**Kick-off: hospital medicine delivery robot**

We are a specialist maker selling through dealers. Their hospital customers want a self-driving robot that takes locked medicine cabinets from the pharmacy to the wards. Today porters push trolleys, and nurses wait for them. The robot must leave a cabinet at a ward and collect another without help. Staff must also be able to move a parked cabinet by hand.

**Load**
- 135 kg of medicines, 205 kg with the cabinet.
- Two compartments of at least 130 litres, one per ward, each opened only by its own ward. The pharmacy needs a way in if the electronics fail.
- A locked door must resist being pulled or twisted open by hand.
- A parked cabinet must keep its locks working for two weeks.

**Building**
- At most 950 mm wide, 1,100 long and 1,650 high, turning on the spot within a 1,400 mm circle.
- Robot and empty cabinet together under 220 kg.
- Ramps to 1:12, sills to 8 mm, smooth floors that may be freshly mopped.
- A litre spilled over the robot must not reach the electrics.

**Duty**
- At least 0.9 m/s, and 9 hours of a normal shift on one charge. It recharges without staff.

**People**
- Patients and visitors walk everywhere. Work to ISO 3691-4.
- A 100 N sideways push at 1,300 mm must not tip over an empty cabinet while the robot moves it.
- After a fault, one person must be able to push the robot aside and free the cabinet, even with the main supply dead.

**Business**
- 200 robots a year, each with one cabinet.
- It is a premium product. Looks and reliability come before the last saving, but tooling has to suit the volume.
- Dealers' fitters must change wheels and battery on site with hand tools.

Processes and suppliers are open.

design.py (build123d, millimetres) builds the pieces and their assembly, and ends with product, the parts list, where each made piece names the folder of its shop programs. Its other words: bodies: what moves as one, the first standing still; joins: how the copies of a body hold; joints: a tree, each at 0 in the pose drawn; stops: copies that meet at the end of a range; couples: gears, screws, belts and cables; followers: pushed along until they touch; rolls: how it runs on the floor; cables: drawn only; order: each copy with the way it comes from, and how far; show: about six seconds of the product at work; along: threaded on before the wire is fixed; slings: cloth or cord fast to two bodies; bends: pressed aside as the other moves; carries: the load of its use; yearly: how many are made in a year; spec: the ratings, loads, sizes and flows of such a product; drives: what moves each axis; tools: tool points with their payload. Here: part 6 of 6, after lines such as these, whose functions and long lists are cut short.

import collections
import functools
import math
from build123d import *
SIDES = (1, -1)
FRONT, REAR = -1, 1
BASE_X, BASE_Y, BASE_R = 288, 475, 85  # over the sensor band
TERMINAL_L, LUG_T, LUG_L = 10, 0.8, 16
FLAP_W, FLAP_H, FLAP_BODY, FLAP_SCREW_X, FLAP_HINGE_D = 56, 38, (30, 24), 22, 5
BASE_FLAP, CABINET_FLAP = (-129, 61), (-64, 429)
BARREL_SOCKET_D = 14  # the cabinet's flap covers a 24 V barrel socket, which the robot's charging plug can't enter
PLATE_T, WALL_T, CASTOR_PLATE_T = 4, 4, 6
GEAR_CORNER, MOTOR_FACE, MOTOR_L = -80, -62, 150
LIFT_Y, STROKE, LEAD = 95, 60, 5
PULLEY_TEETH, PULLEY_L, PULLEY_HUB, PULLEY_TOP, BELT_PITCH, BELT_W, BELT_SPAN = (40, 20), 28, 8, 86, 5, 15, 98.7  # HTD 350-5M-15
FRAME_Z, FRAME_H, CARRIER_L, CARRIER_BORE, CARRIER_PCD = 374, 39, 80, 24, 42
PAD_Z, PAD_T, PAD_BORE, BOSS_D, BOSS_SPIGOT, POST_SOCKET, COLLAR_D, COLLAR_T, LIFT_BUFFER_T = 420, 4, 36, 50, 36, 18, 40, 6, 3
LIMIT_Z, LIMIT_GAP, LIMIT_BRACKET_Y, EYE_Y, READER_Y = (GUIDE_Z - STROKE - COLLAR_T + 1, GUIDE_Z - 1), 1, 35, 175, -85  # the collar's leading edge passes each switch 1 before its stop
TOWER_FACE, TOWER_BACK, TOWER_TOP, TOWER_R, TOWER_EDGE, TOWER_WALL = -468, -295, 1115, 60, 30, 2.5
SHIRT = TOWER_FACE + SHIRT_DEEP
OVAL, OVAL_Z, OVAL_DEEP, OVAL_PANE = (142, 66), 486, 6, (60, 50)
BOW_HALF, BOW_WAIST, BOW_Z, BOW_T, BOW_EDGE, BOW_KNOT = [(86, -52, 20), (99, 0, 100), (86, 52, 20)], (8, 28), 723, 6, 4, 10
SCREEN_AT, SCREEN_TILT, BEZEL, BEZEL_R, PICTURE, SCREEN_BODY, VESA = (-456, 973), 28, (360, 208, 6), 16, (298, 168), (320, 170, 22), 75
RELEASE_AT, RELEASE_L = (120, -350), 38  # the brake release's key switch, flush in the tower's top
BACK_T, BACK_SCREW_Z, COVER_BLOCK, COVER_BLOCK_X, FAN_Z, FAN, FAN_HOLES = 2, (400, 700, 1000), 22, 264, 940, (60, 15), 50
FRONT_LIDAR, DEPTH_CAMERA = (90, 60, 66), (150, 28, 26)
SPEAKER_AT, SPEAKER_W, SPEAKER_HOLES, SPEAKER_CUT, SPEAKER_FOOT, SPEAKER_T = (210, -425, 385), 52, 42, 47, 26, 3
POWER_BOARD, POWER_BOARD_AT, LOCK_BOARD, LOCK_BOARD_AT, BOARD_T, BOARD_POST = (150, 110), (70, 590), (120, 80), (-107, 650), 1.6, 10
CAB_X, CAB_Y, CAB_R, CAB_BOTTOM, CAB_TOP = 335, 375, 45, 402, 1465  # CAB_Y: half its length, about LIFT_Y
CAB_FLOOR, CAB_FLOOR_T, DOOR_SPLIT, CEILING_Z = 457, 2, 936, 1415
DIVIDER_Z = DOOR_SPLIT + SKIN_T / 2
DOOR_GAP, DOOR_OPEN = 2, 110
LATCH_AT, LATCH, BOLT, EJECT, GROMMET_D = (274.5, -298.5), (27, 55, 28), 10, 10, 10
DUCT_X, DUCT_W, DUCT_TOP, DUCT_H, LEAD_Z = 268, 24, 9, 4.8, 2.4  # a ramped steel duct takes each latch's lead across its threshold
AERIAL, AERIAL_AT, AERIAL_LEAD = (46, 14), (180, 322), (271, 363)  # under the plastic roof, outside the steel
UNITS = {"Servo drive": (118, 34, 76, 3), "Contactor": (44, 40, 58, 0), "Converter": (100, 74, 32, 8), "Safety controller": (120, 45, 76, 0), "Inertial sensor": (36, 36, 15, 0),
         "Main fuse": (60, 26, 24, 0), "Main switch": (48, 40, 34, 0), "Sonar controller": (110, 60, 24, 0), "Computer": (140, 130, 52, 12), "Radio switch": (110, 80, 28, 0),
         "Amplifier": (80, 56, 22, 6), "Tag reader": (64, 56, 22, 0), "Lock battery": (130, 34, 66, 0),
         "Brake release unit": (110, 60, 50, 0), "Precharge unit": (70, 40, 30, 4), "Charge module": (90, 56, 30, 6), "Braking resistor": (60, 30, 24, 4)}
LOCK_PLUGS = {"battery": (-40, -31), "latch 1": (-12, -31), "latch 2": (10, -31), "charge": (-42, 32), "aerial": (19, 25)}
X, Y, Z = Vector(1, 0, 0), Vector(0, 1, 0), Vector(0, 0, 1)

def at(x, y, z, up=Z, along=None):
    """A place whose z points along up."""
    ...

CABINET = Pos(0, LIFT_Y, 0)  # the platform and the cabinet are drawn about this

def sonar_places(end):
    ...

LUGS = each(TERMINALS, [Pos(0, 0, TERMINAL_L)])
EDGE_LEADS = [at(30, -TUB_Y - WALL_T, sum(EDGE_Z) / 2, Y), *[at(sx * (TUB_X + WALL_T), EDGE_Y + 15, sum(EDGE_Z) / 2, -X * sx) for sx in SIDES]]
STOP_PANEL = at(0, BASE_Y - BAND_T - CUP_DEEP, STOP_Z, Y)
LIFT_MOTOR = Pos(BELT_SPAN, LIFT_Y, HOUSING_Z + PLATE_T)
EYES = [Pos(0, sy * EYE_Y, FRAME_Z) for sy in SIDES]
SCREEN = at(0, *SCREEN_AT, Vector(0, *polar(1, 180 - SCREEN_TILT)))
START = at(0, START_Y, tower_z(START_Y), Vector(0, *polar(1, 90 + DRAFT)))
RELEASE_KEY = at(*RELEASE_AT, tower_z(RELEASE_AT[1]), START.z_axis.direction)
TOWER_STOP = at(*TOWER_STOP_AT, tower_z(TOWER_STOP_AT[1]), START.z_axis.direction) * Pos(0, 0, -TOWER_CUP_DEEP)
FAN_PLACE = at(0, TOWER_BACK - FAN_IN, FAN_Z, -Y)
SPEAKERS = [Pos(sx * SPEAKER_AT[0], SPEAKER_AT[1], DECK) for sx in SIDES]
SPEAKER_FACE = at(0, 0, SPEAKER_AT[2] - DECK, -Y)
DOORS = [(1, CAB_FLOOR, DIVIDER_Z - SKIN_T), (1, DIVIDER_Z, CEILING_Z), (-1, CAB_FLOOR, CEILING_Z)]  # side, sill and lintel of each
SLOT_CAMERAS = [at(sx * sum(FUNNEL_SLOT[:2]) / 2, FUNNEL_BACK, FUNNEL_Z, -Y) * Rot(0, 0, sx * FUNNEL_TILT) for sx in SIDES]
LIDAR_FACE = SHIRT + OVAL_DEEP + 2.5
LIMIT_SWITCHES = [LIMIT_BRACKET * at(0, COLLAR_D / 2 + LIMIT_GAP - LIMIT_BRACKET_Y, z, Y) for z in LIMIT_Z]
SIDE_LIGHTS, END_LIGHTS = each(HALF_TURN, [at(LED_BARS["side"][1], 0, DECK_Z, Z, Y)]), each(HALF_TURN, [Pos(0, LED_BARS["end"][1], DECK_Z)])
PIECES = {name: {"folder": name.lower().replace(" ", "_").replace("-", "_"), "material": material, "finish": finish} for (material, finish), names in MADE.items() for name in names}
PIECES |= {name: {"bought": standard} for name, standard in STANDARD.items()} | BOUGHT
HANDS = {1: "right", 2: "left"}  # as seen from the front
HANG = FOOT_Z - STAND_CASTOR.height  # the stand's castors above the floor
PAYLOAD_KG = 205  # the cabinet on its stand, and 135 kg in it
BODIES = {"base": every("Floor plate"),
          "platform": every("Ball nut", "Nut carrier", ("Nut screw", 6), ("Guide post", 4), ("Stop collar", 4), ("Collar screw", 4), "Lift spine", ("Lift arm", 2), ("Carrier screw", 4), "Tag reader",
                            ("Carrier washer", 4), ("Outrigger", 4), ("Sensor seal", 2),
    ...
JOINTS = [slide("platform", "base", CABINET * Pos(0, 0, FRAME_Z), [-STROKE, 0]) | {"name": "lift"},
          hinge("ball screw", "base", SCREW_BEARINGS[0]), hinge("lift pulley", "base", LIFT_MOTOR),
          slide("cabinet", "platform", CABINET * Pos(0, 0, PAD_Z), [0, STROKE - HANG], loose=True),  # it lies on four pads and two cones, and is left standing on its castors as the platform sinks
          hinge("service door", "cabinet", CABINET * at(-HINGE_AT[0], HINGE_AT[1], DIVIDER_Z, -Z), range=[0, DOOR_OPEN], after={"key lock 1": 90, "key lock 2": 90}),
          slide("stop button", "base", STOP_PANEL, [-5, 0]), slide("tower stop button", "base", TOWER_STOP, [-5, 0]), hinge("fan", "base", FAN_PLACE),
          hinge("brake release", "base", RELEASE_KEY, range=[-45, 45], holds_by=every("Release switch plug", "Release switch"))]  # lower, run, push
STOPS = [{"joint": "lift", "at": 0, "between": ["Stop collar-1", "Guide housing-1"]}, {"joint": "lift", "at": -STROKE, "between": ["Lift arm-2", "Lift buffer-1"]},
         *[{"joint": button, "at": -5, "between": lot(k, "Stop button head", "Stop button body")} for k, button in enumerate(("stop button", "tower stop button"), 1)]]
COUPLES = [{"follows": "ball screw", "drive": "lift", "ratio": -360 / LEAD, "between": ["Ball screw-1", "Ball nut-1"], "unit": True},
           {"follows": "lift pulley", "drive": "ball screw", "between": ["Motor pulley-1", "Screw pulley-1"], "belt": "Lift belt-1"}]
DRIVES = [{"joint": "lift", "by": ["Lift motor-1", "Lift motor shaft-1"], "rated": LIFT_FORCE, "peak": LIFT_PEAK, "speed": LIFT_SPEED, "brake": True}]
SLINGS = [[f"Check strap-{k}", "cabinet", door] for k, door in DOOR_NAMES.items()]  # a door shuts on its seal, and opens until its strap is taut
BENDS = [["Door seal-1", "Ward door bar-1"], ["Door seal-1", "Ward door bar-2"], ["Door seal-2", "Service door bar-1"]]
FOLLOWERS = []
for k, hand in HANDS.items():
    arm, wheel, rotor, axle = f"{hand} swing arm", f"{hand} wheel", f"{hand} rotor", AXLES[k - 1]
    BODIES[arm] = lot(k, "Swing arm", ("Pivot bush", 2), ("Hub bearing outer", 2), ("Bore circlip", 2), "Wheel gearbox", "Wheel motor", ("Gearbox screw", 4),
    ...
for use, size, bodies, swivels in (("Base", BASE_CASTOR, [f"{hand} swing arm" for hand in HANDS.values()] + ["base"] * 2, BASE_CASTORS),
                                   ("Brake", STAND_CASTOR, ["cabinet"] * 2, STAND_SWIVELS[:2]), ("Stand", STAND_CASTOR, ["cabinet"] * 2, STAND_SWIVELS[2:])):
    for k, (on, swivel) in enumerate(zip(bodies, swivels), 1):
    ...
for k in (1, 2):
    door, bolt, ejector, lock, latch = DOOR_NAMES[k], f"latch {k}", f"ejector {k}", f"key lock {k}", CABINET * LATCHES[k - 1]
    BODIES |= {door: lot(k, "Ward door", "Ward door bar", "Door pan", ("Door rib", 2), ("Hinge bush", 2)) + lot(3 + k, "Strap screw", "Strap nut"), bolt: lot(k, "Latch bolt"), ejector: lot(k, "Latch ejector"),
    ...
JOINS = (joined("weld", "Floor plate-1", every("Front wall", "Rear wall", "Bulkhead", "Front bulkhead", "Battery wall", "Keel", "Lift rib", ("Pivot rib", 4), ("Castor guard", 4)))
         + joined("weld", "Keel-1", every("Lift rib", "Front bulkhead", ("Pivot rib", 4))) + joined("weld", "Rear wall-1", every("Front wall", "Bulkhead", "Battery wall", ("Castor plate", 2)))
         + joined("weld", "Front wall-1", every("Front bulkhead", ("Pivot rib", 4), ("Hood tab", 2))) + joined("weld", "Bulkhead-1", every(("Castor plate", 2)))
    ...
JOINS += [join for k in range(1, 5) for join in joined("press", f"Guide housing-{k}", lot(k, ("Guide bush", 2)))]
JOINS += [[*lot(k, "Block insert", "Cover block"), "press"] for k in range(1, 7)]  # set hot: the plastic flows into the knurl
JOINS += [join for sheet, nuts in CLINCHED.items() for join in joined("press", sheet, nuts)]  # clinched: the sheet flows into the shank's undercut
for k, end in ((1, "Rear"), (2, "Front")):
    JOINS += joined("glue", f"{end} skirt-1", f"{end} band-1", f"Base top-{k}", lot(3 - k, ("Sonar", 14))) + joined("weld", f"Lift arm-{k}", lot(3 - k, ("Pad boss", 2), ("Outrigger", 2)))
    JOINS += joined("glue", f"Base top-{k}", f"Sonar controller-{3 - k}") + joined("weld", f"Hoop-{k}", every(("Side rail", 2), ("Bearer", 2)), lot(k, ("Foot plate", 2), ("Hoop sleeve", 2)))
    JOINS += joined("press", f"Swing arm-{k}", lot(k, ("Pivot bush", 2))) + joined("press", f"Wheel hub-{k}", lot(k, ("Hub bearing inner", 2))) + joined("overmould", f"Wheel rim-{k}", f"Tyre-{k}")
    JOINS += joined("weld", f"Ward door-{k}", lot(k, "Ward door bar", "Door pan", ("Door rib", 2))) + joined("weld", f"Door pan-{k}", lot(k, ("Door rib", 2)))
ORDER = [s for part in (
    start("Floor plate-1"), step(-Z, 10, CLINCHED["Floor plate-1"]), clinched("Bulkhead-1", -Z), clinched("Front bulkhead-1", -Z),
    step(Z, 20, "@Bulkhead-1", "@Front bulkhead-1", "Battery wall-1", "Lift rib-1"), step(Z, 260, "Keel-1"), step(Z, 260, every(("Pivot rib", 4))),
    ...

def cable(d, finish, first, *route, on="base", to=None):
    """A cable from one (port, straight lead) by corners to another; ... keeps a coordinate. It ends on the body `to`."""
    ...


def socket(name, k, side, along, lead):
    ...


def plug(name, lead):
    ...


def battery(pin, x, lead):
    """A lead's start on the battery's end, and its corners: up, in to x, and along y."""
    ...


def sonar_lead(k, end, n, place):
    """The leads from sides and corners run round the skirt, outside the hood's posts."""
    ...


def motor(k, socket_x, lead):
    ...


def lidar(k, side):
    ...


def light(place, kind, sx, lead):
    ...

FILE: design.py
RED, BLUE, GREY, ORANGE, YELLOW, DARK = (f"{colour} rubber" for colour in ("red", "blue", "grey", "orange", "yellow", "black"))
DRIVE, SAFETY, PC, RADIO, AUDIO, SONARS = "Servo drive", "Safety controller", "Computer", "Radio switch", "Amplifier", "Sonar controller"
CHARGE, PRECHARGE, RELEASE = "Charge module", "Precharge unit", "Brake release unit"

# 48 V, 40 A: battery > main fuse > main switch > two contactors in series > three servo drives (6 mm2; 25 A peak a wheel, 7 A for the lift).
#   The precharge unit bridges the second contactor, with a lead to each of its terminals, until the drives' capacitors are full.
#   The charging contacts and the charging socket reach the battery through the charge module's diodes and 20 A fuse, so no voltage stands on them; a black lead returns to its minus.
#   Drive 1: right wheel; drive 2: lift, with both limit switches; drive 3: left wheel. Orange: phases and brake. Grey: encoder.
# 24 V, 10 A: converter, fed ahead of the contactors > power board > computer; safety controller; four light bars; the platform's two sensors.
#   The safety controller reads both stop buttons, each on two channels, the three edge switches and the wheels' speeds, by which it picks the zones: travel, creep and docking.
#   The scanners aren't safety-rated, so people are sensed twice, by light and by sound: the scanners' zone outputs and the sonar controllers' stop outputs are its two channels.
#   Either brings a braked stop, and with one out of order it holds the speed under 0.3 m/s. The flush edge switches only tell of a touch at creep speed; they and the buttons drop the contactors.
#   A yellow lead to each drive carries torque-off, the brake's 24 V and the encoder's signals. The lift drive's chopper burns what the motors feed back in the braking resistor.
#   The brake release unit has its own battery, which the 24 V keeps charged. With the key at push it opens the wheels' brakes, by a red lead to each wheel's drive, and the torque stays off.
#   With the key held at lower it feeds the safety controller, and the lift drive's supply and jog input: the drive opens the brake and runs the platform down to its lower switch at 5 mm/s.
# 12 V, 3 A: power board > screen, radio, amplifier, front lidar, fan. USB with 5 V from the computer: three cameras, inertial sensor, tag reader; USB alone: power board.
#   CAN with 24 V: computer > drives > battery > rear sonar controller; computer > front sonar controller. The start button is an input of the power board.
#   The leads to the hoods hang in loops, so that a hood slides out from under the deck to be unplugged.
# Cabinet, 12 V: cabinet socket, 24 V > 1 A fuse > the lock board's charger, 0.5 A to 14.3 V > lock battery > 3 A fuse > two latches with their state switches.
#   The board measures the battery and calls for charging, by radio and by its lamp, while a fifth is left. The radio's aerial lies under the roof cap.
# The looms are tied to tray, bulkheads and uprights and run in edge guards through the deck; plugs, ties and guards aren't drawn
CABLES = [
    cable(6, RED, *battery(3, 56, 98), socket("Main fuse", 1, -1, 0, 100)),
    cable(6, RED, socket("Main fuse", 1, 1, 0, 120), (95, 330, 222), (..., 250, ...), (138, 170, ...), (..., -180, 258), (100, -265, 228), (..., -315, ...), (60, -355, 150), socket("Main switch", 1, -1, 0, 86)),
    cable(6, RED, socket("Main switch", 1, 1, 0, 66), (41, -335, 130), (..., ..., 225), socket("Contactor", 1, -1, -3, 34)),
    cable(6, RED, socket("Contactor", 1, 1, -3, 28), socket("Contactor", 2, 1, -3, 28)),
    cable(6, RED, socket("Contactor", 2, -1, -3, 28), (80, -205, 240), socket(DRIVE, 1, -1, -15, 31)),
    cable(6, DARK, *battery(-2, 52, 120), (..., -60, 240), socket(DRIVE, 1, -1, -7, 31)),
    cable(7, DARK, socket(DRIVE, 1, 1, -15, 26), socket(DRIVE, 2, 1, -15, 26)),
    cable(7, DARK, socket(DRIVE, 2, -1, -7, 34), socket(DRIVE, 3, -1, -7, 34)),
    cable(5, RED, socket("Contactor", 1, -1, 4, 22), socket("Converter", 1, -1, -8, 44)),
    cable(5, DARK, *battery(-3, 66, 200), socket("Converter", 1, 1, 8, 37)),
    cable(5, RED, socket(PRECHARGE, 1, 1, 4, 40), (70, -330, 140), (..., ..., 190), (..., -285, 212), socket("Contactor", 2, -1, 4, 20)),
    cable(5, RED, socket(PRECHARGE, 1, 1, -4, 40), (61, -330, 140), (..., ..., 207), (..., -279, ...), (socket("Contactor", 2, 1, 2, 0)[0] * Pos(0, -2.5), 53)),
    *[cable(4, colour, (lug * at(LUG_L, 0, 2.8, X), 30 - 14 * k), (..., 440, 130), socket(CHARGE, 1, 1, 12 - 10 * k, 70)) for k, (colour, lug) in enumerate(zip((DARK, RED), LUGS))],
    cable(6, DARK, (at(BASE_FLAP[0] + FLAP_BODY[0] / 2, BASE_Y - 18, BASE_FLAP[1], X), 30), (-70, 430, 105), socket(CHARGE, 1, 1, -10, 45)),
    cable(6, RED, *battery(2, 25, 80), (..., 345, 130), socket(CHARGE, 1, -1, 0, 45)),
    cable(6, DARK, battery(-1.5, 0, 0)[0], (..., ..., 180), (35, ..., ...), (..., 320, ...), (..., 345, 130), socket(CHARGE, 1, -1, 10, 45)),

    cable(7, ORANGE, socket(DRIVE, 1, -1, 6, 46), (172, -60, 235), (..., ..., 140), (125, -75, 120), motor(1, 30, 26), to="right swing arm"),
    cable(5, GREY, socket(DRIVE, 1, -1, 15, 40), (144, -135, 245), (..., ..., 122), (120, -165, 108), motor(1, MOTOR_L - 14, 20), to="right swing arm"),
    cable(7, ORANGE, socket(DRIVE, 3, 1, 12, 30), (-172, -60, 235), (..., ..., 140), (-125, -75, 120), motor(2, 30, 26), to="left swing arm"),
    cable(5, GREY, socket(DRIVE, 3, 1, -14, 30), (-144, -135, 240), (..., ..., 122), (-120, -165, 108), motor(2, MOTOR_L - 14, 20), to="left swing arm"),
    cable(6, ORANGE, socket(DRIVE, 2, -1, 15, 40), (20, -40, 225), (BELT_SPAN, -10, 185), (LIFT_MOTOR * at(0, -27, 90, -Y), 35)),
    cable(5, GREY, socket(DRIVE, 2, -1, 7, 50), (BELT_SPAN, -10, 250), (LIFT_MOTOR * at(0, -27, 169, -Y), 18)),
    *[cable(3, DARK, (LIMIT_SWITCHES[k] * Pos(0, 0, 40), 14), (160, -70, 228 - 5 * k), (..., -100, ...), socket(DRIVE, 2, 1, 16 - 5 * k, 19 - 5 * k)) for k in (0, 1)],

    cable(6, RED, socket("Converter", 1, -1, 8, 48), (85, -280, 213), (..., -345, ...), (..., ..., 470), (16, -373, 513), plug("supply", 32)),
    cable(5, YELLOW, plug("safety", 26), (..., ..., 490), (75, -345, 400), (..., ..., 200), (..., -275, ...), (..., -110, 232), socket(SAFETY, 1, -1, 17, 23)),
    *[cable(3, YELLOW, socket(SAFETY, 1, -1, 15 - 4 * k, 14), (2 + 6 * k, -200, 212), socket("Contactor", k, 1, 5.5, 18)) for k in (1, 2)],
    cable(3, YELLOW, socket(SAFETY, 1, -1, 3, 14), (-4, -140, 222), (..., -262, 212), (-24, -284, 190), (..., -315, ...), (20, -375, 130), socket(PRECHARGE, 1, -1, -4, 50)),
    *[cable(4, YELLOW, socket(SAFETY, 1, -1, 3 - 5 * k, 12 + 5 * k), socket(DRIVE, k, side, along, 12 + 5 * k)) for k, side, along in ((1, 1, 15), (2, -1, 0), (3, -1, 6))],
    cable(3, YELLOW, socket(SAFETY, 1, -1, -17, 12), (-51, -115, 222), (..., -275, 200), (..., -315, ...), (-20, -345, 150), socket(RELEASE, 1, -1, -12, 40)),
    *[cable(d, RED, socket(RELEASE, 1, 1, 6 - 8 * k, 30 + 8 * k), (-22 - 6 * k, -320, 150), (..., ..., 225), (..., -260, ...), socket(DRIVE, k, side, along, 5 * d))
      for k, d, side, along in ((1, 3, 1, -9), (2, 4, -1, -15), (3, 3, -1, -15))],
    cable(4, ORANGE, socket(DRIVE, 2, 1, -9, 36), (-110, -20, 225), socket("Braking resistor", 1, 1, 0, 120)),
    cable(3, YELLOW, socket(SONARS, 1, -1, -17, 30), (-46, -345, 175), (..., -320, 214), (..., -275, ...), (-62, -250, 234), (..., -110, ...), socket(SAFETY, 1, 1, -14, 24)),
    cable(3, YELLOW, socket(SONARS, 2, 1, -17, 30), (-46, 345, 175), (..., 320, 225), (..., 250, ...), (-62, 150, ...), (..., 0, ...), socket(SAFETY, 1, 1, 2, 24)),
    cable(4, DARK, (RELEASE_KEY * at(0, 0, -RELEASE_L, -Z), 18), (160, -368, 1000), (..., ..., 460), (100, -355, 400), (25, -348, 350), (..., ..., 160), socket(RELEASE, 1, -1, 8, 40)),
    cable(3, YELLOW, (EDGE_LEADS[0], 30), (..., ..., 150), (-40, -345, 170), (..., -320, 210), (..., -275, ...), (-56, -250, 228), (..., -110, ...), socket(SAFETY, 1, 1, -17, 18)),
    *[cable(3, YELLOW, (lead, 14), (sx * 262, 304, 117), (sx * 105, ..., ...), (sx * 95, 310, 180), (..., 260, ...), (-36 + 3 * sx, 200, 215), (..., 150, ...), (-46 + 3 * sx, 100, ...), (..., 0, ...), socket(SAFETY, 1, 1, -10 + 2 * sx, 18))
      for sx, lead in zip(SIDES, EDGE_LEADS[1:])],
    cable(5, YELLOW, (STOP_PANEL * at(0, 0, -42, -Z), 30), (-60, ..., ...), (..., ..., 80), (-30, 320, ...), (..., ..., 225), (..., 250, ...), (-55, 150, ...), (..., 0, ...), socket(SAFETY, 1, 1, -2, 20)),
    cable(4, YELLOW, (TOWER_STOP * at(0, 0, -42, -Z), 18), (-175, -368, 980), (..., ..., 450), (-93, -365, 380), (-37, -354, 330), (..., ..., 229), (..., -275, ...), (10, -205, 231), socket(SAFETY, 1, 1, 10, 28)),
    cable(4, YELLOW, lidar(1, 1), (94, -330, 225), (..., -315, 205), (..., -275, ...), (10, -100, 247), socket(SAFETY, 1, 1, 14, 38)),
    cable(4, YELLOW, lidar(2, 1), (-70, 330, 228), (..., 260, ...), (..., 205, 240), (..., 0, ...), socket(SAFETY, 1, 1, 6, 31)),
    cable(4, BLUE, lidar(1, -1), (92, -352, 256), (..., ..., 330), (130, -385, 400), (..., ..., 730), socket(RADIO, 1, -1, 14, 33)),
    cable(4, BLUE, lidar(2, -1), (-100, 335, 222), (..., 260, ...), (-146, 170, 255), (..., -200, ...), (-100, -270, 228), (..., -315, ...), (-95, -355, ...), (..., ..., 400), (-160, -385, 480), (..., ..., 730),
          socket(RADIO, 1, -1, -14, 33)),
    *[cable(3, GREY, light(SIDE_LIGHTS[k], "side", -sx, 12), (sx * 120, -262, 235), (sx * 60, -280, 230), (..., -330, ...), (62 + 2 * sx, -356, 250), (..., ..., 480), plug(f"light {k + 1}", 18)) for k, sx in enumerate(SIDES)],
    cable(3, GREY, (END_LIGHTS[0] * at(95, -4, -2.5, -Y), 14), (105, 330, 230), (..., 260, ...), (146, 170, ...), (..., -200, 245), (108, -270, 222), (..., -325, ...), (70, -356, 250), (..., ..., 480), plug("light 3", 18)),
    cable(3, GREY, (END_LIGHTS[1] * at(-80, -4, -2.5, -Y), 15), (..., ..., 480), plug("light 4", 18)),
    *[cable(3, DARK, *first, (54, -340 - 4 * k, 350), (..., ..., 215), (55 + 4 * k, -280, ...), (..., -120, 255), (..., -60, ...), (..., ..., 288), *route, to="platform")
      for k, (first, route) in enumerate([([plug("platform", 18), (..., ..., 480)], [(CABINET * EYES[1] * at(0, 0, -5, -Z), 14)]),
                                          ([plug("platform", 22), (..., ..., 480)], [(59, 200, 288), (CABINET * EYES[0] * at(0, 0, -5, -Z), 14)]),
                                          ([socket(PC, 1, -1, 2, 12), (-54, ..., 560), (..., ..., 480), (-54, -350, 395)],
                                           [(63, 130, 288), (CABINET * at(0, READER_Y + UNITS["Tag reader"][0] / 2 - 8, FRAME_Z + PLATE_T, -Z), 18)])])],

    cable(5, BLUE, socket(PC, 1, 1, -18, 28), (..., ..., 480), (-85, -345, 400), (..., ..., 222), (..., -270, ...), (..., -220, 255), socket(DRIVE, 3, 1, 0, 46)),
    cable(4, BLUE, socket(DRIVE, 3, -1, 14, 16), socket(DRIVE, 2, 1, 4, 16)),
    cable(4, BLUE, socket(DRIVE, 2, 1, -4, 44), socket(DRIVE, 1, 1, 4, 44)),
    cable(4, BLUE, socket(DRIVE, 1, 1, -4, 52), (-60, -120, 258), (..., 0, 215), *battery(-1, -60, 150)[::-1]),
    cable(4, BLUE, *battery(1, -73, 80), (..., 335, 90), (-40, 370, ...), socket(SONARS, 2, 1, -12, 70)),
    cable(4, BLUE, socket(PC, 1, 1, -10, 34), (-120, ..., 480), (-75, -345, 400), (..., ..., 100), (-30, -385, ...), socket(SONARS, 1, -1, -12, 70)),
    cable(3, GREY, socket(PC, 1, -1, -18, 22), (-60, ..., 480), (-65, -345, 400), (..., ..., 222), (..., -275, ...), (-5, -255, 225), (..., -120, 190), socket("Inertial sensor", 1, -1, 0, 35)),
    *[sonar_lead(k, end, n, place) for k, end in ((1, FRONT), (2, REAR)) for n, place in enumerate(sorted(sonar_places(end), key=lambda p: p.position.X))],

    cable(5, RED, plug("computer", 60), socket(PC, 1, -1, 8, 24)),
    cable(3, GREY, plug("usb", 66), socket(PC, 1, -1, -4, 30)),
    cable(3, DARK, plug("radio", 20), (..., ..., 740), socket(RADIO, 1, 1, 14, 22)),
    cable(3, DARK, plug("amplifier", 20), (..., ..., 735), socket(AUDIO, 1, -1, -9, 18)),
    cable(4, DARK, plug("screen", 50), (..., ..., 850), (SCREEN * at(73, -65, -SCREEN_BODY[2], -Z), 25)),
    *[cable(1.5, colour, (plug("fan", 0)[0] * Pos(1.25 * s, 0), 12), (40 + 1.25 * s, -345, 740), (..., ..., 895), (FAN_PLACE * Pos(27 + 1.25 * s, -19, FAN[1]), 15)) for s, colour in zip(SIDES, (DARK, RED))],
    cable(3, DARK, plug("button", 14), (150, -360, 740), (..., ..., 1040), (START * at(0, 0, -22, -Z), 14)),
    cable(4, DARK, plug("lidar", 30), (..., ..., 500), (at(20, LIDAR_FACE + FRONT_LIDAR[1], OVAL_Z - 10, Y), 16)),
    cable(4, BLUE, (at(-20, LIDAR_FACE + FRONT_LIDAR[1], OVAL_Z, Y), 16), (-160, -395, 500), (..., ..., 740), socket(RADIO, 1, 1, -14, 43)),
    cable(4, BLUE, socket(PC, 1, 1, 18, 20), (..., ..., 730), socket(RADIO, 1, -1, 0, 20)),
    cable(5, DARK, socket(PC, 1, 1, 8, 36), (..., ..., 850), (SCREEN * at(-90, -65, -SCREEN_BODY[2], -Z), 25)),
    cable(4, DARK, socket(PC, 1, -1, 18, 16), (-60, -392, 680), (at(-60, SHIRT + TOWER_WALL + 3 + DEPTH_CAMERA[1], BOW_Z, Y), 40)),
    cable(3, GREY, socket(PC, 1, 1, 0, 44), (-90, -410, 760), socket(AUDIO, 1, 1, -9, 50)),
    *[cable(3, DARK, (place * at(0, 0, -18, -Z), 14), (..., ..., 540), socket(PC, 1, -1, -11 + sx * 2.5, 38)) for sx, place in zip(SIDES, SLOT_CAMERAS)],
    *[cable(3, GREY, socket(AUDIO, 1, -sx, 9, 30 + 5 * sx), (sx * SPEAKER_AT[0], -378, 745), (place * SPEAKER_FACE * at(0, 0, -24, -Z), 23)) for sx, place in zip(SIDES, SPEAKERS)],

    cable(4, DARK, (at(CABINET_FLAP[0], LIFT_Y + CAB_Y - 16, CABINET_FLAP[1] + BARREL_SOCKET_D / 2), 110), (-30, ..., 600), (..., ..., LOCK_BOARD_AT[1] + LOCK_PLUGS["charge"][1]), plug("charge", 17), on="cabinet"),
    cable(2, GREY, plug("aerial", 12), (..., ..., 690), (240, LIFT_Y + AERIAL_LEAD[1], ...), (..., ..., CAB_FLOOR + LEAD_Z), (AERIAL_LEAD[0], ..., ...), (..., ..., CEILING_Z + 14),
          (CABINET * at(AERIAL_AT[0] + AERIAL[0] / 2, AERIAL_AT[1], CEILING_Z + 7, X), 20), on="cabinet"),
    cable(4, RED, socket("Lock battery", 1, 1, 0, 60), plug("battery", 18), on="cabinet"),
    *[cable(3, DARK, plug(f"latch {k}", 13), (..., ..., 590), (230, LIFT_Y + AERIAL_LEAD[1] + beside, 590), (..., ..., CAB_FLOOR + LEAD_Z), (DUCT_X, ..., ...), *climb,
            (CABINET * at(DUCT_X, LATCH_AT[1] + LATCH[1], DOORS[k - 1][1] + LEAD_Z, Y), 40), on="cabinet")
      for k, beside, climb in ((1, -5, []), (2, 5, [(..., ..., DIVIDER_Z + LEAD_Z)]))]]

product = {
    "name": "Hospital medicine delivery robot", "yearly": 200, "pieces": PIECES, "bodies": BODIES, "joins": JOINS, "joints": JOINTS, "stops": STOPS, "couples": COUPLES,
    "slings": SLINGS, "bends": BENDS, "followers": FOLLOWERS, "drives": DRIVES,
    "rolls": {"along": [0, -1, 0], "wheels": [[f"{hand} wheel", f"Tyre-{k}"] for k, hand in HANDS.items()] + [[f"base castor {k}", f"Base castor wheel-{k}"] for k in range(1, 5)]},
    "tools": [{"on": "Lift spine-1", "at": [0, LIFT_Y, PAD_Z], "payload_kg": PAYLOAD_KG}],
    "carries": [{"on": ["Shelf-1"], "newtons": 200}, {"on": ["Shelf-2"], "newtons": 200}, {"on": ["Divider-1"], "newtons": 350}, {"on": ["Cabinet floor-1"], "newtons": 600}],
    "cables": CABLES, "order": ORDER,
    "show": [{"move": {"roll": 500}, "seconds": 1.5},
             {"move": {"lift": -HANG}, "seconds": 0.5, "steady": True}, {"move": {"lift": -STROKE, "cabinet": STROKE - HANG}, "seconds": 0.6, "steady": True},
             {"move": {"latch 1": BOLT, "latch 2": BOLT}, "seconds": 0.2}, {"move": {"lower door": 70, "upper door": DOOR_OPEN}, "seconds": 1}, {"light": True, "seconds": 0.3},
             {"move": {"lower door": 0, "upper door": 0}, "seconds": 0.9}, {"move": {"latch 1": 0, "latch 2": 0}, "seconds": 0.2},
             {"move": {"lift": -HANG, "cabinet": 0}, "seconds": 0.6, "steady": True}, {"move": {"lift": 0}, "seconds": 0.5, "steady": True}, {"move": {"roll": 0}, "seconds": 1.3}],
    "spec": {"grams": 183000,  # an estimate: 113 kg of robot and 70 kg of cabinet
             "size": [808, 992, CAB_TOP], "volts": 48, "watts": 140, "run_hours": 9}}  # the watts are a shift's average
